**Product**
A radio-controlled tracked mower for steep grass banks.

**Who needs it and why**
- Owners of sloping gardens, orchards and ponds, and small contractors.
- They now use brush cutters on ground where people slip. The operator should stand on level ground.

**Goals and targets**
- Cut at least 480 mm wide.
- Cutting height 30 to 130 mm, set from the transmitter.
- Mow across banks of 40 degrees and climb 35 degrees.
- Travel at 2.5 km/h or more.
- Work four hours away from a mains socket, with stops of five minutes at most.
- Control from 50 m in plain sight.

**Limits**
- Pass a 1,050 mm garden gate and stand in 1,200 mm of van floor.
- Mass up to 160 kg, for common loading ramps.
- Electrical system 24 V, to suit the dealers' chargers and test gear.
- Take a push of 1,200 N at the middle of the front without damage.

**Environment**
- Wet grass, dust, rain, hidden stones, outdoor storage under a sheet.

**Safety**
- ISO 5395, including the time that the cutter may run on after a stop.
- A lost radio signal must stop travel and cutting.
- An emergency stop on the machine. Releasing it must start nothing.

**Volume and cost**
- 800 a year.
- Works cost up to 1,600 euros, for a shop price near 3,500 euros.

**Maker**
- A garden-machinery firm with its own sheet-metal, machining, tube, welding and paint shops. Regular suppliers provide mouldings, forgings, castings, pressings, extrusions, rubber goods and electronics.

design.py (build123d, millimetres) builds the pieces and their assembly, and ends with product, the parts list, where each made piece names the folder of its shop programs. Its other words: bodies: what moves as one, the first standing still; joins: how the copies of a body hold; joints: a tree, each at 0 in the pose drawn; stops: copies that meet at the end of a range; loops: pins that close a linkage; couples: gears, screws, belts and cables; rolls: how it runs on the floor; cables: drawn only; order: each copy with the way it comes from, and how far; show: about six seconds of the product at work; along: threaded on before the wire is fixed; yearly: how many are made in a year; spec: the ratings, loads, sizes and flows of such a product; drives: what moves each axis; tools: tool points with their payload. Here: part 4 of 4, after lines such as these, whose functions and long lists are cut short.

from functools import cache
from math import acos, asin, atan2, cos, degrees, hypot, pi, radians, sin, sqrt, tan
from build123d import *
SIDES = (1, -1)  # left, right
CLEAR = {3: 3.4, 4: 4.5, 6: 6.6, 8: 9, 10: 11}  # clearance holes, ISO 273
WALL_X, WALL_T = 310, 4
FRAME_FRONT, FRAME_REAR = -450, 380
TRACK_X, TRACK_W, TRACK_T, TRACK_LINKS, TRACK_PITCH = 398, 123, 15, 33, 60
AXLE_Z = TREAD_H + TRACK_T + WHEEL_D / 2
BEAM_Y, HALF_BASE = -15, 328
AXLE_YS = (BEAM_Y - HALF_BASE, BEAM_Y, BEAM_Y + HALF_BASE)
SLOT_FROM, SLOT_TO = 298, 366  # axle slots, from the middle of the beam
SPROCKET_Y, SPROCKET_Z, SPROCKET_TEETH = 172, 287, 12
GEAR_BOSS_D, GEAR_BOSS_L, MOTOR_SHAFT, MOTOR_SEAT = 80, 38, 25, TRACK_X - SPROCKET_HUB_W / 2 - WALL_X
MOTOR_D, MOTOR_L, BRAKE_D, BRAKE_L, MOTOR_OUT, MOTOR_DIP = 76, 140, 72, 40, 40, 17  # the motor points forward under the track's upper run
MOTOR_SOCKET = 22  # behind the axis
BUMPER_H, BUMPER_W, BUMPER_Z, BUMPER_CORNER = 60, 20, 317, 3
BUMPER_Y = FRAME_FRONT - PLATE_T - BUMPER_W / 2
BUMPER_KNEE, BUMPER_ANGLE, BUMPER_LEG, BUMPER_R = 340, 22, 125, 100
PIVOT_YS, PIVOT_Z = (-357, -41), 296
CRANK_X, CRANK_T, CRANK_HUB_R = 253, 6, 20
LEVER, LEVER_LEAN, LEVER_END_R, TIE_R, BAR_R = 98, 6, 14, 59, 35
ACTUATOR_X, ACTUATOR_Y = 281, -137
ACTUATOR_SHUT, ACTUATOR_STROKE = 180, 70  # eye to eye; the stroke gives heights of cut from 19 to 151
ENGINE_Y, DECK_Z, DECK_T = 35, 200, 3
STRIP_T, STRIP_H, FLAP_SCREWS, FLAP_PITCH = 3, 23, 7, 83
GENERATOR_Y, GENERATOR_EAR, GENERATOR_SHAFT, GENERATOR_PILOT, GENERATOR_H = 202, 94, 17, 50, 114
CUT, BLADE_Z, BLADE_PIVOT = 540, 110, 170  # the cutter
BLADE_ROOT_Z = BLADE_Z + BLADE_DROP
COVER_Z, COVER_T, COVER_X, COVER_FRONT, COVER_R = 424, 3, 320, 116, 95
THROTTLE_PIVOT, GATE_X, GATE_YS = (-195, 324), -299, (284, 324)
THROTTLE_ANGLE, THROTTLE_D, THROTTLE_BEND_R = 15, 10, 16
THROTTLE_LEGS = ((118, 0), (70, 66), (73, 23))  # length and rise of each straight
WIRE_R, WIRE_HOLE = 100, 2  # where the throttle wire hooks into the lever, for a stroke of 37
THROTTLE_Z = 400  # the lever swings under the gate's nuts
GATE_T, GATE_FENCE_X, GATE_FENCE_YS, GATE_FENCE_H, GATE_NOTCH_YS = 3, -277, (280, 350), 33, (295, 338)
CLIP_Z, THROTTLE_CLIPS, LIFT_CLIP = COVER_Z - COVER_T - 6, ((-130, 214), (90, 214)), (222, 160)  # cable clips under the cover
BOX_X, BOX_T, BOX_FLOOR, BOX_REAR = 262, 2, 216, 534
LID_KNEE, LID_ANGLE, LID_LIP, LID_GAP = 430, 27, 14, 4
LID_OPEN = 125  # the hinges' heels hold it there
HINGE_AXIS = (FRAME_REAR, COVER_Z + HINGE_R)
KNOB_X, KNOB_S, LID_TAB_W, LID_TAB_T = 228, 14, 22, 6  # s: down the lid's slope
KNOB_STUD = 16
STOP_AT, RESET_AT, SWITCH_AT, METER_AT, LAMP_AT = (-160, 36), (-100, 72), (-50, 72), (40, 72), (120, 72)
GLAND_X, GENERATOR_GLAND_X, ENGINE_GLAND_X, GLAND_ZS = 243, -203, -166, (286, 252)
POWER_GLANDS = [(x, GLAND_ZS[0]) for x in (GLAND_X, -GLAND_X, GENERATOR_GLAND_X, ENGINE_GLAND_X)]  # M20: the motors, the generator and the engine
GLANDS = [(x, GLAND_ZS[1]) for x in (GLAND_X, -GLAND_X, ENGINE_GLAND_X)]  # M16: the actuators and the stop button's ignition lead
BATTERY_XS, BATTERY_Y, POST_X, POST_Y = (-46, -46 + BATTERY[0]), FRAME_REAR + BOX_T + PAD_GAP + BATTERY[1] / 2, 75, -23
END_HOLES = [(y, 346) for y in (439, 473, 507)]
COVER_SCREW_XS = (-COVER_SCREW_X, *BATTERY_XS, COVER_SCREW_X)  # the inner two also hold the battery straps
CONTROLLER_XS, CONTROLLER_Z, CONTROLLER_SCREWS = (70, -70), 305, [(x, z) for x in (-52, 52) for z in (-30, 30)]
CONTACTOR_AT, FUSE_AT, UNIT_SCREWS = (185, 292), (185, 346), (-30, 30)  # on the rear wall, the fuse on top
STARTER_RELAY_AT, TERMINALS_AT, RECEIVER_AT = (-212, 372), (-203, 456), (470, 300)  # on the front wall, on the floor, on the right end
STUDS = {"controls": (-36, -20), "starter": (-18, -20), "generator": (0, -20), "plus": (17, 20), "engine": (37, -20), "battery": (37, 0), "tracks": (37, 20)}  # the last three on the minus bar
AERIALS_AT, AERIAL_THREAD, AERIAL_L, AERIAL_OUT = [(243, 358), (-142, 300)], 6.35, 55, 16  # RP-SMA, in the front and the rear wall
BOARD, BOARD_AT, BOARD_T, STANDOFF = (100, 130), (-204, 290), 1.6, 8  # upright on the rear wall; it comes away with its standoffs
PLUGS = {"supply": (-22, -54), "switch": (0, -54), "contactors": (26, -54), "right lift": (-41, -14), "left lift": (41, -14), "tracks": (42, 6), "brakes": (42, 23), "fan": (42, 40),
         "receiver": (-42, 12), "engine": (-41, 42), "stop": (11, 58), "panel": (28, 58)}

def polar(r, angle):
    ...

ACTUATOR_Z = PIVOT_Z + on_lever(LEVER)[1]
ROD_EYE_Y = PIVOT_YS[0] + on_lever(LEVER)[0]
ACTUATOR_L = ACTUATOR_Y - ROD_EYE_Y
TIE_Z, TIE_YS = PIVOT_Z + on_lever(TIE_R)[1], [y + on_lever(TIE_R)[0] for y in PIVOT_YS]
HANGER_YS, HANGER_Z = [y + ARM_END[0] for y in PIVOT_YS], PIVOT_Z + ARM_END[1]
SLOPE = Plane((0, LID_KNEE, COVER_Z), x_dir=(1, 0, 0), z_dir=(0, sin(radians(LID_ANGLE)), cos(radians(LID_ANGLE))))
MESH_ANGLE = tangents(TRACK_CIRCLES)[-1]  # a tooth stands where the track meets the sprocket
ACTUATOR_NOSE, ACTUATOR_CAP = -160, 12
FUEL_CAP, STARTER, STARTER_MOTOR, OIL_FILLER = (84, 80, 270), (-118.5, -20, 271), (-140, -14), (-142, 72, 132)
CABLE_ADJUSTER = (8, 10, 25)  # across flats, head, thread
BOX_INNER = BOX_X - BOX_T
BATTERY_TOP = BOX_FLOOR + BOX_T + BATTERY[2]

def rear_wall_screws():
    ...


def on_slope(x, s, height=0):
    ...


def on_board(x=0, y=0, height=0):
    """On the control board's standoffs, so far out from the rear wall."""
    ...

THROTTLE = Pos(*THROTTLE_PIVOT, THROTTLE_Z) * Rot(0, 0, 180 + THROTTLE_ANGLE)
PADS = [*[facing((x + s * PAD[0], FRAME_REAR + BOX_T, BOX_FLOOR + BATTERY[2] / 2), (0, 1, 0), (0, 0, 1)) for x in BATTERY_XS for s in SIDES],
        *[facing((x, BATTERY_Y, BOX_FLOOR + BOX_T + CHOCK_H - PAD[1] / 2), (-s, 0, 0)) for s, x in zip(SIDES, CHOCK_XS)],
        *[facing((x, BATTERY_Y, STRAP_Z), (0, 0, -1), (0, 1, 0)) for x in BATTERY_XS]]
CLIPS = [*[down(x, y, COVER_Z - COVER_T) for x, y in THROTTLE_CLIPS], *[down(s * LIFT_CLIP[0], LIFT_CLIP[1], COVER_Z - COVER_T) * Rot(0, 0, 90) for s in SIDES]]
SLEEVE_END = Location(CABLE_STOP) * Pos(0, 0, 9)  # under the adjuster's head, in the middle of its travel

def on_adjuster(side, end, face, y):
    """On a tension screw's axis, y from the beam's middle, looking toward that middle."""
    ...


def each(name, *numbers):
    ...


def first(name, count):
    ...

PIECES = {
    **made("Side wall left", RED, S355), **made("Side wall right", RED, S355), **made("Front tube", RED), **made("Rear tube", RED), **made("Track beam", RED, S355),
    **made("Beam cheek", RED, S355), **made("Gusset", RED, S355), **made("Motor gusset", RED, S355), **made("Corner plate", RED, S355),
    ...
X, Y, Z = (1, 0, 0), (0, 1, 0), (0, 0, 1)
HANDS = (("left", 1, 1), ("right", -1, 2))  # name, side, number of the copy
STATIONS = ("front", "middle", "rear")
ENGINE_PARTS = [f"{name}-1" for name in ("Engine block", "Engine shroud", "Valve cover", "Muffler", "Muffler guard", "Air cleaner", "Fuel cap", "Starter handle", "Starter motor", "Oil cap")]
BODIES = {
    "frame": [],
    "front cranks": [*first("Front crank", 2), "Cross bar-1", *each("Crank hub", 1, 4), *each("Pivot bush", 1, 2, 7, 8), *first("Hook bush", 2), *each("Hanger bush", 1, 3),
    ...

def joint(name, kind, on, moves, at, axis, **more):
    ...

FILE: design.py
def crank_angle(stroke):
    """How far the cranks turn from where they stand, for that travel of the actuators."""
    y, z = ACTUATOR_Y - PIVOT_YS[0], ACTUATOR_Z - PIVOT_Z
    base = hypot(y, z)
    return degrees(atan2(z, y) + acos((LEVER ** 2 + base ** 2 - (ACTUATOR_L + stroke) ** 2) / (2 * LEVER * base))) - 90 - LEVER_LEAN


STROKE = [round(ACTUATOR_SHUT + out - ACTUATOR_L, 1) for out in (0, ACTUATOR_STROKE)]  # between the actuators' own limit switches
LIFT = [round(crank_angle(stroke), 3) for stroke in STROKE]
GATE_REACH = THROTTLE_PIVOT[0] - GATE_FENCE_X + GATE_T
GATE_ANGLES = [degrees(atan2(THROTTLE_PIVOT[1] - y, GATE_REACH) + way * asin(THROTTLE_D / 2 / hypot(GATE_REACH, THROTTLE_PIVOT[1] - y))) - THROTTLE_ANGLE
               for y, way in zip(reversed(GATE_NOTCH_YS), (1, -1))]
KNOB_TURNS = KNOB_STUD
AXLE_TRAVEL = HALF_BASE - SLOT_FROM + (CLEAR[10] - 10) / 2

BACK_OFF = 360 * AXLE_TRAVEL / 1.5

JOINTS = [
    joint("front cranks", "hinge", "frame", "front cranks", (0, PIVOT_YS[0], PIVOT_Z), X, range=LIFT),
    joint("deck", "hinge", "front cranks", "deck", (0, HANGER_YS[0], HANGER_Z), X),
    joint("cutter", "hinge", "deck", "cutter", (0, ENGINE_Y, DECK_Z), (0, 0, -1)),
    joint("generator", "hinge", "deck", "generator rotor", (0, ENGINE_Y + GENERATOR_Y, DECK_Z), (0, 0, -1)),
    joint("throttle", "hinge", "frame", "throttle lever", (*THROTTLE_PIVOT, THROTTLE_Z), Z, range=[round(a, 1) for a in GATE_ANGLES], holds_by=["Disc spring-1", "Throttle hub-1"]),
    joint("lid", "hinge", "frame", "lid", (0, *HINGE_AXIS), X, range=[0, LID_OPEN], holds_by="hand", after={f"{hand} knob": 360 * KNOB_TURNS for hand, _, _ in HANDS}),
]
LOOPS, DRIVES = [], [{"joint": "cutter", "by": ["Engine block-1", "Crankshaft-1"], "rated": 11, "peak": 12, "speed": 2800 * 6}]
COUPLES = [{"follows": "generator", "drive": "cutter", "between": ["Generator pulley-1", "Engine pulley-1"], "belt": "V belt-1"}]
for hand, s, n in HANDS:
    BODIES |= {
        f"{hand} sprocket": [f"{name}-{n}" for name in ("Gearmotor shaft", "Sprocket key", "Sprocket", "End washer", "Sprocket screw")],
        f"{hand} rear crank": [f"Rear crank-{n}", *each("Crank hub", 3 * n - 1, 3 * n), *each("Pivot bush", *range(6 * n - 3, 6 * n + 1)), f"Hanger bush-{2 * n}"],
        f"{hand} tie rod": [*[f"{name}-{n}" for name in ("Tie rod", "Tie swivel", "Swivel clip", "Tie washer", "Tie lock nut")], *each("Tie nut", 2 * n - 1, 2 * n)],
        f"{hand} actuator": [f"Actuator-{n}", f"Actuator cap-{n}"], f"{hand} actuator rod": [f"Actuator rod-{n}"],
        f"{hand} blade": [f"Blade-{n}"], f"{hand} knob": [f"Star knob-{n}"],
    }
    JOINTS += [
        joint(f"{hand} track", "hinge", "frame", f"{hand} sprocket", (s * TRACK_X, SPROCKET_Y, SPROCKET_Z), X),
        joint(f"{hand} rear crank", "hinge", "frame", f"{hand} rear crank", (s * CRANK_X, PIVOT_YS[1], PIVOT_Z), X),
        joint(f"{hand} tie rod", "hinge", "front cranks", f"{hand} tie rod", (s * CRANK_X, TIE_YS[0], TIE_Z), X),
        joint(f"{hand} actuator eye", "hinge", "frame", f"{hand} actuator", (s * ACTUATOR_X, ACTUATOR_Y, ACTUATOR_Z), X),
        joint(f"{hand} lift", "slide", f"{hand} actuator", f"{hand} actuator rod", (s * ACTUATOR_X, ACTUATOR_Y + ACTUATOR_NOSE, ACTUATOR_Z), (0, -1, 0), range=STROKE),
        joint(f"{hand} blade", "hinge", "cutter", f"{hand} blade", (s * BLADE_PIVOT, ENGINE_Y, BLADE_ROOT_Z), Z, holds_by="load"),
        joint(f"{hand} knob", "screw", "frame", f"{hand} knob", on_slope(s * KNOB_X, KNOB_S).position, SLOPE.z_dir, pitch=1, range=[0, 360 * KNOB_TURNS], comes_out=True),
    ]
    LOOPS += [
        {"between": [f"{hand} rear crank", "deck"], "at": [s * CRANK_X, HANGER_YS[1], HANGER_Z], "axis": X},
        {"between": [f"{hand} tie rod", f"{hand} rear crank"], "at": [s * CRANK_X, TIE_YS[1], TIE_Z], "axis": X},
        {"between": [f"{hand} actuator rod", "front cranks"], "at": [s * ACTUATOR_X, ROD_EYE_Y, ACTUATOR_Z], "axis": X},
    ]
    DRIVES += [  # 500 W at 3000 rpm is 1.6 N m; 40:1 at 94% gives 60 N m and 75 rpm, or 3.2 km/h
        {"joint": f"{hand} track", "by": [f"Gearmotor-{n}", f"Gearmotor shaft-{n}"], "rated": 60, "peak": 120, "speed": 450, "brake": True},
        {"joint": f"{hand} lift", "by": [f"Actuator-{n}", f"Actuator rod-{n}"], "rated": 750, "peak": 900, "speed": 8, "brake": True},  # no brake, but a screw that locks itself
    ]
    for k, (station, y) in enumerate(zip(STATIONS, AXLE_YS), 3 * n - 2):
        name = f"{hand} {station} wheel"
        BODIES[name] = [f"Wheel-{k}", f"Circlip-{k}", *each("Bearing outer ring", 2 * k - 1, 2 * k)]
        axle_body = f"{hand} {station} axle"
        # An end axle slides in its slots once the screws in its ends are slackened and its two tension screws are backed off. The range is the way in,
        # which frees the track; the slots run on 38 outward, to take up wear. The screws in its ends have no joints of their own
        if y != BEAM_Y:
            a, end = 2 * n - (y < BEAM_Y), -1 if y < BEAM_Y else 1
            screws = {f"{hand} {station} {where} tension screw": (copy, face) for where, copy, face in (("outer", a, 1), ("inner", a + 4, -1))}
            BODIES[axle_body] = [f"Axle-{k}", f"Axle spacer-{k}", *each("Adjuster bush", a, a + 4), *each("Adjuster screw", a, a + 4), *each("Bearing inner ring", 2 * k - 1, 2 * k)]
            for screw, (copy, face) in screws.items():
                BODIES[screw] = [f"Tension screw-{copy}", f"Tension lock nut-{copy}"]
                JOINTS.append(joint(screw, "screw", "frame", screw, on_adjuster(s, end, face, HALF_BASE).position, (0, -end, 0), pitch=1.5, range=[0, BACK_OFF]))
            JOINTS.append(joint(axle_body, "slide", "frame", axle_body, (s * TRACK_X, y, AXLE_Z), (0, -end, 0), range=[0, AXLE_TRAVEL], after=dict.fromkeys(screws, BACK_OFF),
                                holds_by=[f"Adjuster bush-{a}", f"Track beam-{n}"]))
        JOINTS.append(joint(name, "hinge", axle_body if axle_body in BODIES else "frame", name, (s * TRACK_X, y, AXLE_Z), X))
        COUPLES.append({"follows": name, "drive": f"{hand} track", "between": [f"Wheel-{k}", f"Sprocket-{n}"], "belt": f"Track-{n}"})


def joined(kind, *pairs):
    return [[a, b, kind] for a, b in pairs]


WALLS, BOX_ENDS = ({n: f"{name} {hand}-1" for hand, _, n in HANDS} for name in ("Side wall", "Box end"))
JOINS = [
    *joined("weld", ("Box tray-1", "Rear tube-1"), ("Throttle lever-1", "Throttle hub-1"), *[(copy, "Deck-1") for copy in (*first("Hanger", 4), "Cross rib-1", *first("Long rib", 2))],
            *[(copy, "Cross rib-1") for copy in first("Long rib", 2)]),  # MIG
    *joined("press", *[(plug, "Bumper-1") for plug in first("Bumper plug", 2)],
            *[(stud, "Deck-1") for stud in first("Guard stud", 4)], *[(clinch, "Cover-1") for clinch in first("Cover nut", len(COVER_SCREW_XS))]),
    *joined("snap", ("Main switch-1", "Lid-1"), ("Voltmeter-1", "Lid-1"), *[(plug, BOX_ENDS[2]) for plug in (*first("Hole plug", len(END_HOLES)), "End cap-1")]),
    *joined("glue", ("Receiver-1", BOX_ENDS[2]), *[(copy, "Lid-1") for copy in ("Lid gasket-1", *first("Lid spacer", 2))],
            *[(clip, "Cover-1") for clip in first("Cable clip", len(CLIPS))],  # all by adhesive tape
            *zip(first("Battery pad", len(PADS)), ["Box tray-1"] * 4 + first("Battery chock", 2) + first("Battery strap", 2))),
]
for n, wall in WALLS.items():
    pair, beam_copy = (2 * n - 1, 2 * n), f"Track beam-{n}"
    gussets, cranks = [*each("Gusset", *pair), f"Motor gusset-{n}"], (f"Front crank-{n}", f"Rear crank-{n}", f"Rear crank-{n}")
    JOINS += joined("weld", *[(copy, wall) for copy in ("Front tube-1", "Rear tube-1", beam_copy, f"Bumper plate-{n}", f"Actuator lug-{n}", *each("Pivot boss", *pair), *gussets)],
                    *[(copy, beam_copy) for copy in (f"Beam cheek-{n}", *gussets, *each("Tension nut", *pair))], *[(f"Tension nut-{k + 4}", f"Beam cheek-{n}") for k in pair],
                    *zip(each("Crank hub", *range(3 * n - 2, 3 * n + 1)), cranks),
                    *[(f"Corner plate-{n}", copy) for copy in (wall, "Rear tube-1", BOX_ENDS[n])],
                    (BOX_ENDS[n], "Box tray-1"), (f"Battery chock-{n}", "Box tray-1"), (f"Lid tab-{n}", BOX_ENDS[n]), (f"Front crank-{n}", "Cross bar-1"))
    JOINS += joined("press", *zip(each("Hanger bush", *pair), cranks), (f"Hook bush-{n}", cranks[0]))
    JOINS += joined("press", *[(f"Pivot pin-{k}", f"Pivot boss-{k}") for k in pair])
    JOINS += joined("snap", *[(f"Pivot clip-{k}", f"Pivot pin-{k}") for k in pair], (f"Swivel clip-{n}", f"Tie swivel-{n}"))
for k in range(1, 7):
    JOINS += joined("press", *[(f"Bearing {ring_name} ring-{b}", f"{seat}-{k}") for b in (2 * k - 1, 2 * k) for ring_name, seat in (("outer", "Wheel"), ("inner", "Axle"))])
    JOINS += joined("snap", (f"Circlip-{k}", f"Wheel-{k}")) + joined("press", *[(f"Pivot bush-{b}", f"Crank hub-{k}") for b in (2 * k - 1, 2 * k)])


def put(copies, way=None, travel=60, **more):
    step = {"put": [copies] if isinstance(copies, str) else list(copies), **more}
    return step | {"from": list(way), "travel": travel} if way else step


def group(name, *steps):
    return {"group": name, "steps": list(steps)}


UP, DOWN, AHEAD, BEHIND, OFF_SLOPE = Z, (0, 0, -1), (0, -1, 0), Y, tuple(SLOPE.z_dir)
UNDER_SLOPE = tuple(-SLOPE.z_dir)


def frame_steps():
    steps = [put("Rear tube-1"), put(WALLS[1], X), put("Front tube-1", (-1, 0, 0)), put(WALLS[2], (-1, 0, 0))]
    for _, s, n in HANDS:
        out, inside, pair = (s, 0, 0), (-s, 0, 0), (2 * n - 1, 2 * n)
        steps += [put(each("Pivot boss", *pair), inside), put(f"Bumper plate-{n}", AHEAD), put(f"Actuator lug-{n}", UP), put(f"Track beam-{n}", out, 150), put(f"Beam cheek-{n}", DOWN, 100),
                  put([*each("Gusset", *pair), f"Motor gusset-{n}"], out, 150), put(each("Tension nut", *pair), out), put(each("Tension nut", 2 * n + 3, 2 * n + 4), inside)]
    steps += [put("Box tray-1", BEHIND), put(first("Battery chock", 2), UP, 220)]
    for _, s, n in HANDS:
        steps += [put(BOX_ENDS[n], (s, 0, 0)), put(f"Lid tab-{n}", UP), put(f"Corner plate-{n}", BEHIND, 170)]
    return steps + [put(first("Power gland", len(POWER_GLANDS)), path=[[0, -30, 0], [0, 0, -300]]), put(first("Power gland nut", len(POWER_GLANDS)), path=[[0, 30, 0], [0, 0, 200]]),
                    put(first("Gland", len(GLANDS)), path=[[0, -30, 0], [0, 0, -300]]), put(first("Gland nut", len(GLANDS)), path=[[0, 30, 0], [0, 0, 200]])]


def running_gear_steps(s, n):
    out, inside, pair, wheels = (s, 0, 0), (-s, 0, 0), (2 * n - 1, 2 * n), range(3 * n - 2, 3 * n + 1)
    steps = []
    for k in wheels:
        steps += [group(f"wheel {k}", put(f"Wheel-{k}"), *[put([f"Bearing outer ring-{b}", f"Bearing inner ring-{b}"], out) for b in (2 * k - 1, 2 * k)], put(f"Circlip-{k}", out),
                        put(f"Axle-{k}", inside, 110), put(f"Axle spacer-{k}", out)), put(f"@wheel {k}", DOWN, 130)]
    steps += [put(f"Axle washer-{n}", inside), put(f"Axle screw-{n}", inside), put(f"Roller washer-{n}", out), put(f"Roller screw-{n}", out)]
    for copies, way in ((pair, out), ([k + 4 for k in pair], inside)):
        steps += [put(each("Adjuster bush", *copies), way), put(each("Adjuster screw", *copies), way)]
        for k, back in zip(copies, (BEHIND, AHEAD)):
            steps += [put(f"Tension lock nut-{k}", back), put(f"Tension screw-{k}", back, 110)]
    return steps + [put([f"Gearmotor-{n}", f"Gearmotor shaft-{n}"], out, 200), put(each("Motor screw", *range(4 * n - 3, 4 * n + 1)), inside), put(f"Sprocket key-{n}", (0, cos(MESH_ANGLE), sin(MESH_ANGLE))),
                    put(f"Sprocket-{n}", out, 100), put(f"End washer-{n}", out), put(f"Sprocket screw-{n}", out)]


def bush_steps(side, *hubs):
    return [put(each("Pivot bush", *[2 * k - 1 for k in hubs]), (-side, 0, 0)), put(each("Pivot bush", *[2 * k for k in hubs]), (side, 0, 0))]


def deck_steps():
    steps = [put("Deck-1"), put(first("Hanger", 4), UP), put("Cross rib-1", DOWN, 110), put(first("Long rib", 2), DOWN, 110), put(first("Guard stud", 4), UP),
             put("Flap-1", AHEAD), put("Clamp strip-1", AHEAD), put(first("Flap screw", FLAP_SCREWS), AHEAD), put(first("Flap nut", FLAP_SCREWS), BEHIND, 30)]
    steps += [put(["Generator-1", "Generator shaft-1"], UP), put(first("Generator washer", 2), DOWN), put(first("Generator screw", 2), DOWN),
              put([*ENGINE_PARTS, "Crankshaft-1"], UP, 140), put(first("Engine screw", 3), DOWN),
              put(["Crank key-1", "Generator key-1"], X, 20), put(["Engine pulley-1", "Generator pulley-1"], DOWN, 100), put("Pulley washer-1", DOWN), put("Pulley screw-1", DOWN),
              put("V belt-1", in_place="wound"),  # an endless belt, laid into its grooves with the generator slid forward
              put("Blade hub-1", DOWN, 80), put("End washer-3", DOWN), put("Centre bolt-1", DOWN), put("Belt guard-1", DOWN, 110), put(first("Guard nut", 4), DOWN),
              group("blade bar", put("Blade bar-1"), put(first("Blade", 2), DOWN), put(first("Blade bush", 2), DOWN), put(first("Blade screw", 2), DOWN), put(first("Blade nut", 2), UP)),
              put("@blade bar", DOWN), put(first("Bar screw", 4), DOWN),
              group("front cranks", put("Cross bar-1"), put("Front crank-1", X), put("Front crank-2", (-1, 0, 0)), put("Crank hub-1", X), put("Crank hub-4", (-1, 0, 0)),
                    *[step for _, s, n in HANDS for step in (*bush_steps(s, 3 * n - 2), put([f"Hanger bush-{2 * n - 1}", f"Hook bush-{n}"], (-s, 0, 0)))]),
              put("@front cranks", UP, 300)]
    for hand, s, n in HANDS:
        out, inside, pair, hubs = (s, 0, 0), (-s, 0, 0), (2 * n - 1, 2 * n), (3 * n - 1, 3 * n)
        steps += [group(f"{hand} rear crank", put(f"Rear crank-{n}"), put(each("Crank hub", *hubs), out), *bush_steps(s, *hubs), put(f"Hanger bush-{2 * n}", inside)), put(f"@{hand} rear crank", out),
                  put(each("Hanger pin", *pair), out), put(each("Hanger nut", *pair), inside, 20)]
    return steps


def lift_steps(hand, s, n):
    out, inside, pair = (s, 0, 0), (-s, 0, 0), (2 * n - 1, 2 * n)
    return [put(each("Pivot shim", *pair), BEHIND, 30), put(each("Pivot pin", *pair), out, 80), put(each("Pivot washer", *pair), inside, 20), put(each("Pivot clip", *pair), BEHIND, 40),
            group(f"{hand} tie rod", put(f"Tie rod-{n}"), put(f"Tie nut-{pair[0]}", BEHIND, 80), put(f"Tie swivel-{n}", BEHIND, 80), put(f"Tie nut-{pair[1]}", BEHIND, 80)),
            put(f"@{hand} tie rod", inside, 30), put(f"Swivel clip-{n}", path=[[s * 3.5, 0, 0], [0, 0, -30]]),
            put(f"Tie washer-{n}", path=[[s * 15, 0, 0], [0, 0, 120]]), put(f"Tie lock nut-{n}", path=[[s * 12.8, 0, 0], [0, 0, 120]]),
            group(f"{hand} actuator", put([f"Actuator-{n}", f"Actuator cap-{n}", f"Actuator rod-{n}"]), put(each("Eye sleeve", *pair), out, 40)), put(f"@{hand} actuator", UP),
            put(f"Lug washer-{n}", out), put(f"Lug screw-{n}", out), put(f"Eye washer-{pair[0]}", inside, 20), put(f"Lug lock nut-{n}", inside, 20),
            *[put(copy, UP) for copy in each("Rod nut", *pair)], put(f"Eye washer-{pair[1]}", out), put(f"Rod screw-{n}", out, 70), put(f"Rod lock nut-{n}", inside, 30)]


UNITS = len(rear_wall_screws())
ORDER = [
    *frame_steps(), *running_gear_steps(1, 1), *running_gear_steps(-1, 2),
    group("deck", *deck_steps()), put("@deck", DOWN, 500), *[step for hand in HANDS for step in lift_steps(*hand)],
    put([*first("Hole plug", len(END_HOLES)), "End cap-1"], (-1, 0, 0)), put("Aerial-1", AHEAD, 30), put("Aerial nut-1", BEHIND, 20), put("Aerial-2", BEHIND), put("Aerial nut-2", AHEAD, 20),
    put("Fan-1", (-1, 0, 0)), put("Fan guard-1", X), put(first("Fan screw", 4), X), put(first("Fan nut", 4), (-1, 0, 0), 20),
    put("Fan guard-2", DOWN), put(first("Outlet screw", 4), DOWN), put(first("Outlet nut", 4), UP, 200),
    put("Terminal block-1", path=[[0, 0, 40], [50, 0, 0], [0, 0, 200]]), put(each("Unit screw", UNITS + 3, UNITS + 4), DOWN),
    group("board", put("Control board-1"), put(first("Standoff", 4), BEHIND), put(first("Board screw", 4), AHEAD)), put("@board", UP, 200), put(first("Standoff screw", 4), BEHIND),
    put([*first("Track controller", 2), "Contactor-1"], UP, 200), put("Fuse holder-1", UP, 100), put(first("Unit screw", UNITS), BEHIND),
    put("Contactor-2", path=[[30, 0, 0], [0, 0, 100]]), put(each("Unit screw", UNITS + 1, UNITS + 2), AHEAD, 30), put("Receiver-1", path=[[60, 0, 0], [0, 0, 200]]),
    put(first("Battery pad", 4), BEHIND, 20), put("Battery pad-5", (-1, 0, 0), 20), put("Battery pad-6", X, 20), put("Battery-2", path=[[-20, 0, 0], [0, 0, 220]]), put("Battery-1", UP, 220),
    *[step for n in (1, 2) for step in (group(f"strap {n}", put(f"Battery strap-{n}"), put(f"Battery pad-{6 + n}", DOWN)), put(f"@strap {n}", UP, 220))],
    put(first("Strap screw", 2), DOWN), put(first("Strap nut", 2), UP, 220),
    group("cover", put("Cover-1"), put(first("Cover nut", len(COVER_SCREW_XS)), AHEAD), put(first("Cable clip", len(CLIPS)), DOWN), put(first("Gate screw", 2), UP),
          group("gate", put("Throttle gate-1"), put("Adjuster nut-1", AHEAD), put("Cable adjuster-1", AHEAD), put("Adjuster nut-2", BEHIND, 16)),
          put("@gate", DOWN), put(each("Throttle nut", 2, 3), DOWN), put("Throttle screw-1", UP), put("Throttle sleeve-1", DOWN), put("Friction washer-1", DOWN),
          group("throttle", put("Throttle hub-1"), put("Throttle lever-1", (*polar(1, 180 + THROTTLE_ANGLE), 0)),
                put("Lever knob-1", (*polar(cos(radians(THROTTLE_LEGS[2][1])), 180 + THROTTLE_ANGLE), sin(radians(THROTTLE_LEGS[2][1]))))),
          put("@throttle", path=[[0, 0, -50], [-150, 0, 0]]), put("Disc spring-1", DOWN), put("Disc spring-2", DOWN), put("Throttle washer-1", DOWN), put("Throttle nut-1", DOWN)),
    put("@cover", UP, 150), put(first("Foot washer", 2), UP), put(first("Foot screw", 2), UP), put(first("Foot nut", 2), DOWN, 20), put(first("Cover screw", len(COVER_SCREW_XS)), BEHIND, 30),
    group("lid", put("Lid-1"), put(["Stop button collar-1", "Stop button-1"], OFF_SLOPE), put(["Main switch-1", "Voltmeter-1", "Generator lamp-1", "Reset button-1"], OFF_SLOPE),
          put(["Stop contacts-1", *first("Lamp nut", 2), *first("Lid spacer", 2)], UNDER_SLOPE), put("Lid gasket-1", DOWN),
          *[put([f"Hinge leaf fixed-{n}", f"Hinge leaf moving-{n}"], UP) for n in (1, 2)], put(each("Hinge screw", 5, 6, 7, 8), UP), put(each("Hinge nut", 5, 6, 7, 8), DOWN)),
    put("@lid", UP, 120), put(first("Hinge screw", 4), UP), *[put(each("Hinge nut", 2 * n - 1, 2 * n), path=[[0, 0, -14], [s * 120, 0, 0]]) for _, s, n in HANDS],
    put(first("Star knob", 2), OFF_SLOPE),
    put(first("Track", 2), in_place="wound"),  # endless, and laid on from the side while the end axles are slid in
    group("bumper", put("Bumper-1"), *[put(f"Bumper plug-{n}", (*polar(1, 90 - s * (90 - BUMPER_ANGLE)), 0), 30) for _, s, n in HANDS]),
    put("@bumper", AHEAD, 100), put(first("Bumper sleeve", 4), AHEAD), put(first("Bumper washer", 4), AHEAD), put(first("Bumper screw", 4), AHEAD),
]


def run(body, radius, *corners):
    """A cable's way on one body: points and directions, each corner rounded."""
    points = [Vector(corner) for corner in corners]
    ways = [(b - a).normalized() for a, b in zip(points, points[1:])]
    through = [(points[0], ways[0])]
    for point, before, after in zip(points[1:], ways, ways[1:]):
        setback = radius * tan(radians(before.get_angle(after) / 2))
        through += [(point - before * setback, before), (point + after * setback, after)]
    return [[body, [round(v, 1) for v in point], [round(v, 3) for v in way]] for point, way in (*through, (points[-1], ways[-1]))]


def cable(d, colour, corners, body=None, onward=(), bend=3.3):
    """Laid on the frame; where it goes on to a body that moves, it hangs free between the two runs. Bends have a radius of so many diameters."""
    return {"d": d, "finish": f"{colour} rubber", "through": run("frame", bend * d, *corners) + (run(body, bend * d, *onward) if body else [])}


def plug_lead(name, y):
    """Forward out of one of the board's plugs."""
    x, face, z = on_board(*PLUGS[name], STANDOFF + BOARD_T).position
    return [(x, face, z), (x, y, z)]


def lid_cable(start, at, half, depth, y):
    """Up to the hinge, along it, and down the lid to an instrument's upper side."""
    end, z = on_slope(at[0], at[1] - half, -depth).position, COVER_Z - depth
    return cable(4, "black", [*start, (-150, 440, 330), (-146, y, 350), (-146, y, 385)], "lid", [(-126, y, z), (at[0], y, z), (at[0], LID_KNEE - depth * tan(radians(LID_ANGLE / 2)), z), end])


def on_deck(*corners):
    return [(x, y + ENGINE_Y, z + DECK_Z) for x, y, z in corners]


def stud(way, z=BOX_FLOOR + 30):
    """On one of the distribution block's studs, or above it."""
    return TERMINALS_AT[0] + STUDS[way][0], TERMINALS_AT[1] + STUDS[way][1], z


POSTS = [(x + s * (POST_X + 7), BATTERY_Y + POST_Y, BATTERY_TOP - 7) for x in BATTERY_XS for s in (-1, 1)]  # from minus to plus
FUSE_IN, FUSE_OUT = ((FUSE_AT[0] + u, BOX_REAR - 24, FUSE_AT[1]) for u in (33, -33))
CLAMP_Y, CLAMP_Z, STRIPPED = BOX_REAR - 24, CONTROLLER_Z - 46, FRAME_REAR + 14  # the thick cables lose their sheaths behind the glands
MAIN_STUDS = [(CONTACTOR_AT[0] + u, BOX_REAR - 53, CONTACTOR_AT[1]) for u in (-11, 11)]
START_STUDS = [(STARTER_RELAY_AT[0] + u, FRAME_REAR + 53, STARTER_RELAY_AT[1]) for u in (-11, 11)]
CLAMPS = [{name: x + u for name, u in (("motor", -30), ("signal", -10), ("minus", 18), ("plus", 34))} for x in CONTROLLER_XS]
UPPER, LOWER = GLAND_ZS
RECEIVER_X = 8 - BOX_INNER
WIRE_EYE = (THROTTLE * Pos(WIRE_R, 0, -THROTTLE_D / 2)).position


def on_sleeve_end(z):
    return (SLEEVE_END * Pos(0, 0, z)).position


def motor_cable(s):
    y, z = (centre + off for centre, off in zip((SPROCKET_Y, SPROCKET_Z), polar(MOTOR_SOCKET, MOTOR_DIP)))
    return cable(13, "black", [(s * (WALL_X - GEAR_BOSS_L - 6), y, z), (s * 217, y, z), (s * GLAND_X, 310, UPPER), (s * GLAND_X, STRIPPED, UPPER)], bend=3)


def actuator_cable(hand, s, inside):
    bay = [(s * GLAND_X, 342, LOWER), (s * 268, 300, 280), (s * 264, 250, 345), *[(s * LIFT_CLIP[0], LIFT_CLIP[1] + y, CLIP_Z) for y in (20, -16)], (s * 216, 120, 402), (s * 210, -20, 402)]
    lead = [(s * (ACTUATOR_X - 56), ACTUATOR_Y + y, ACTUATOR_Z) for y in (0, -24)]
    return cable(5, "black", [*plug_lead(f"{hand} lift", inside[0][1]), *inside[1:], *bay], f"{hand} actuator", lead)


def stop_lead(start, z, turn, s):
    """Up to the hinge, along it to x = turn, and back on the lid to the side of one of the stop button's two contacts; the bight unfolds as the lid opens."""
    x, y, _ = start[-1]
    back = [on_slope(u, STOP_AT[1] + s, -21).position for u in (turn - 17, STOP_AT[0] + 16)]
    return cable(5, "black", [*start, (x, y, z), (turn, y, z), (turn, y + 16, z)], "lid", back, bend=3)


# Rails: 24 V from two 12 V 20 Ah batteries in series, through a 100 A fuse and 16 mm2; all drives take 57 A at rated load, and 107 A for seconds.
#   Track rail: fuse, contactor 1 (100 A), the two track controllers (50 A each), 16 mm2 out and back; each motor (25 A, 50 A for seconds) has one cable,
#     3 x 4 mm2 with cores for Hall sensors and brake, and a keyed plug on its gear case.
#   Distribution block (150 A): a 50 A fuse and 6 mm2 to the generator (28 V, 35 A); a 40 A fuse, contactor 2 and 6 mm2 to the starter (15 A); a 10 A fuse and 1.25 mm2 to the board.
#     Generator and engine cables end in keyed plugs.
#   Control rail: board, main switch; it feeds fan, voltmeter, generator lamp, the lift relays' contacts (3 A to each actuator) and the 5 V, 0.1 A of processor and receiver.
#   Armed rail, 1.5 A: control rail through the stop button's NC contact and a relay that holds itself in. Only the reset button picks that relay up, so releasing the stop starts nothing.
#     It feeds both track brakes and the coils of both contactors, of the lift relays and of the ignition relay: the stop closes the brakes whatever the motors feed back.
#   The processor senses the armed rail, and gives no output until the sticks have been at neutral; it drops brakes and coils when the receiver's pulses fail.
#   Ignition: the ignition relay's NC contact earths it through the engine cable, and the stop button's NO contact through a lead of its own, which passes no board.
#   The actuators lock themselves, and stop at their own limit switches.
#   Each track controller reports its motor's current through its signal cable; from both, the processor holds the tracks' joint pull to 1,100 N.
CABLES = [
    cable(8, "red", POSTS[1:3]),
    cable(8, "red", [POSTS[3], (244, *POSTS[3][1:]), (244, 445, POSTS[3][2]), (FUSE_IN[0], 478, FUSE_AT[1]), FUSE_IN]),
    cable(8, "red", [FUSE_OUT, (FUSE_OUT[0], 480, 330), MAIN_STUDS[0]]),
    cable(8, "red", [MAIN_STUDS[1], (*MAIN_STUDS[1][:2], CLAMP_Z), (CLAMPS[0]["plus"], 484, CLAMP_Z), (CLAMPS[0]["plus"], CLAMP_Y, CLAMP_Z)]),
    *[cable(8, colour, [(CLAMPS[k][pole], y, z) for k, z in ((0, CLAMP_Z - 6), (0, 226), (1, 226), (1, CLAMP_Z - 6))]) for pole, colour, y in (("plus", "red", 524), ("minus", "black", 514))],
    cable(8, "black", [POSTS[0], (-156, *POSTS[0][1:]), (-156, 404, 326), stud("battery", 290), stud("battery")]),
    cable(8, "black", [stud("tracks"), (-130, 484, 250), (CLAMPS[1]["minus"], 483, CLAMP_Z - 8), (CLAMPS[1]["minus"], CLAMP_Y, CLAMP_Z)]),
    cable(8, "red", [stud("plus"), (-176, 497, 262), (-128, 500, 238), (140, 500, 238), (140, 510, 320), FUSE_OUT]),
    cable(5, "red", [stud("starter"), stud("starter", 340), START_STUDS[0]]),
    cable(5, "red", [(ENGINE_GLAND_X, STRIPPED, UPPER), (ENGINE_GLAND_X - 8, 418, UPPER), (*START_STUDS[1][:2], 340), START_STUDS[1]]),
    cable(5, "black", [(ENGINE_GLAND_X, STRIPPED, UPPER), stud("engine", UPPER), stud("engine")]),
    cable(5, "red", [(GENERATOR_GLAND_X, STRIPPED, UPPER), stud("generator", UPPER), stud("generator")]),
    cable(5, "black", [(GENERATOR_GLAND_X, STRIPPED, UPPER), (-196, 418, 278), stud("engine", 270), stud("engine")]),
    *[cable(3, "grey", [*plug_lead("engine", 486), (-212, 446, 318), (x, 415, UPPER), (x, STRIPPED, UPPER)]) for x in (GENERATOR_GLAND_X, ENGINE_GLAND_X)],  # charging signal, ignition
    *[cable(3, colour, [*plug_lead("supply", 496), (-226, 494, 264), stud(way, 264), stud(way)]) for colour, way in (("red", "controls"), ("black", "battery"))],
    *[motor_cable(s) for s in SIDES],
    cable(9, "black", [(GLAND_X, STRIPPED, UPPER), (GLAND_X - 8, 473, UPPER), (170, 473, 244), (100, 473, 244), (CLAMPS[0]["motor"], 477, CLAMP_Z), (CLAMPS[0]["motor"], CLAMP_Y, CLAMP_Z)]),
    cable(9, "black", [(-GLAND_X, STRIPPED, UPPER), (-GLAND_X + 8, 448, UPPER - 8), (-170, 474, 276), (CLAMPS[1]["motor"], 474, CLAMP_Z + 4), (CLAMPS[1]["motor"], CLAMP_Y, CLAMP_Z)]),
    actuator_cable("left", 1, [(0, 488), (-120, 488, 274), (140, 469, 274), (GLAND_X, 469, LOWER)]),
    actuator_cable("right", -1, [(0, 490), (-250, 450, 262), (-GLAND_X, 410, LOWER)]),
    cable(13, "black", [(GENERATOR_GLAND_X, STRIPPED, UPPER), (GENERATOR_GLAND_X, 308, UPPER), (-208, 300, 334)], "deck",
          on_deck((-186, GENERATOR_Y + 10, 140), (-150, GENERATOR_Y, 94), (-96, GENERATOR_Y, 94)), bend=3),
    cable(13, "black", [(ENGINE_GLAND_X, STRIPPED, UPPER), (ENGINE_GLAND_X, 322, UPPER), (-160, 300, 316)], "deck",
          on_deck((-126, 215, 150), (-100, 170, 138), (-94, 102, 132), (-119, 66, 132), (STARTER_MOTOR[0] + 4, STARTER_MOTOR[1] + 31, 132)), bend=3),
    *[cable(3, "grey", [*plug_lead("tracks", y), (-135, y, 270), (clamps["signal"], y, 270), (clamps["signal"], 502, CLAMP_Z), (clamps["signal"], CLAMP_Y, CLAMP_Z)]) for clamps, y in zip(CLAMPS, (489, 492))],
    *[cable(4, "black", [*plug_lead("brakes", 484), *way, (s * GLAND_X, 425, UPPER + 6), (s * GLAND_X, STRIPPED, UPPER)])  # the brake cores of the motor cables
      for s, way in ((1, [(-100, 467, 316), (GLAND_X - 6, 467, 306)]), (-1, [(-230, 455, 304)]))],
    cable(4, "black", [*plug_lead("contactors", 494), (-146, 491, 290), (-146, 491, 352), (130, 491, 352), (140, 500, CONTACTOR_AT[1]), (CONTACTOR_AT[0] - 22, 510, CONTACTOR_AT[1])]),
    cable(4, "black", [*plug_lead("contactors", 494), (-186, 490, 300), (STARTER_RELAY_AT[0], 410, 325), (STARTER_RELAY_AT[0], 410, STARTER_RELAY_AT[1] - 22)]),
    cable(4, "black", [*plug_lead("fan", 486), (-100, 474, 358), (200, 469, 358), (228, 464, 340), (BOX_INNER - 15, 464, 340)]),
    cable(4, "grey", [*plug_lead("receiver", 500), (RECEIVER_X, RECEIVER_AT[0] + 13, RECEIVER_AT[1])]),
    cable(2, "black", [(RECEIVER_X, RECEIVER_AT[0] + 6, RECEIVER_AT[1] + 24), (RECEIVER_X, 480, 342), (-142, 496, 342), (-142, 500, AERIALS_AT[1][1]), (-142, BOX_REAR - 9, AERIALS_AT[1][1])]),
    cable(2, "black", [(RECEIVER_X, RECEIVER_AT[0] - 6, RECEIVER_AT[1] + 24), (RECEIVER_X, 468, 338), (-130, 480, 338), (-100, 484, 366), (234, 472, 366), (236, 440, 358), (243, 410, 358), (243, FRAME_REAR + 9, 358)]),
    lid_cable(plug_lead("switch", 496) + [(-204, 492, 310)], SWITCH_AT, 6.4, 12, 405),
    *[lid_cable(plug_lead("panel", 494), *instrument) for instrument in ((RESET_AT, 8, 16, 409), (METER_AT, 13.1, 12, 400), (LAMP_AT, 8, 16, 395))],
    stop_lead([*plug_lead("stop", 496), (-177, 415, 348)], 392, -66, 0),
    stop_lead([(ENGINE_GLAND_X, 370, LOWER), (ENGINE_GLAND_X, 408, LOWER), (-184, 408, 280), (-184, 415, 330)], 398, -78, -7),
    cable(5, "black", [(ENGINE_GLAND_X, 370, LOWER), (ENGINE_GLAND_X, 340, LOWER), (-146, 312, 304)], "deck",  # on to the engine's stop terminal and its block
          on_deck((-108, 215, 152), (-84, 168, 136), (-70, 130, 132), (-64, 104, 132))),
    cable(5, "black", [on_sleeve_end(2), on_sleeve_end(72), (-230, 152, 386), (-170, THROTTLE_CLIPS[0][1], CLIP_Z), (140, THROTTLE_CLIPS[1][1], CLIP_Z), (186, 250, 380), (190, 250, 350)], "deck",
          on_deck((180, 150, 30), (160, 60, 30), (150, -70, 86), (70, -140, 86), (70, -199, 86)), bend=7),  # throttle sleeve, with slack for the whole lift
    {"d": 1.5, "finish": "steel", "through": run("frame", 0, on_sleeve_end(2), on_sleeve_end(-CABLE_ADJUSTER[2] - 4)) + [["throttle lever", [round(v, 1) for v in WIRE_EYE], list(Y)]]},
]

product = {
    "name": "Radio-controlled tracked slope mower",
    "yearly": 800,
    "bodies": BODIES, "joins": JOINS, "joints": JOINTS, "loops": LOOPS, "couples": COUPLES, "drives": DRIVES, "order": ORDER, "cables": CABLES,
    "stops": [{"joint": "throttle", "at": round(angle, 1), "between": ["Throttle lever-1", "Throttle gate-1"]} for angle in GATE_ANGLES]
    + [{"joint": "lid", "at": LID_OPEN, "between": ["Hinge leaf moving-1", "Hinge leaf fixed-1"]}],
    "rolls": {"along": list(AHEAD), "wheels": [[f"{hand} rear wheel", f"Wheel-{3 * n}"] for hand, _, n in HANDS], "driven_by": "left rear wheel"},
    "tools": [{"on": "Blade bar-1", "at": [0, ENGINE_Y, BLADE_Z], "payload_kg": 0}],
    "show": [
        {"move": {"throttle": -20}, "seconds": 0.5},
        {"move": {"left lift": STROKE[0], "right lift": STROKE[0], "cutter": 720}, "seconds": 1.5},
        {"move": {"left track": 330, "right track": 330, "cutter": 2160}, "seconds": 2, "steady": True},
        {"move": {"left lift": STROKE[1], "right lift": STROKE[1], "cutter": 2880}, "seconds": 2},
    ],
    "spec": {"grams": 145000, "size": [1040, 940, 530], "volts": 24,
             "loads": [{"joint": "left track", "newton_metres": 120}, {"on": "Bumper-1", "newtons": 1200, "way": list(BEHIND), "at": [0, BUMPER_Y - BUMPER_W / 2, BUMPER_Z]}]},
    "pieces": PIECES,
}
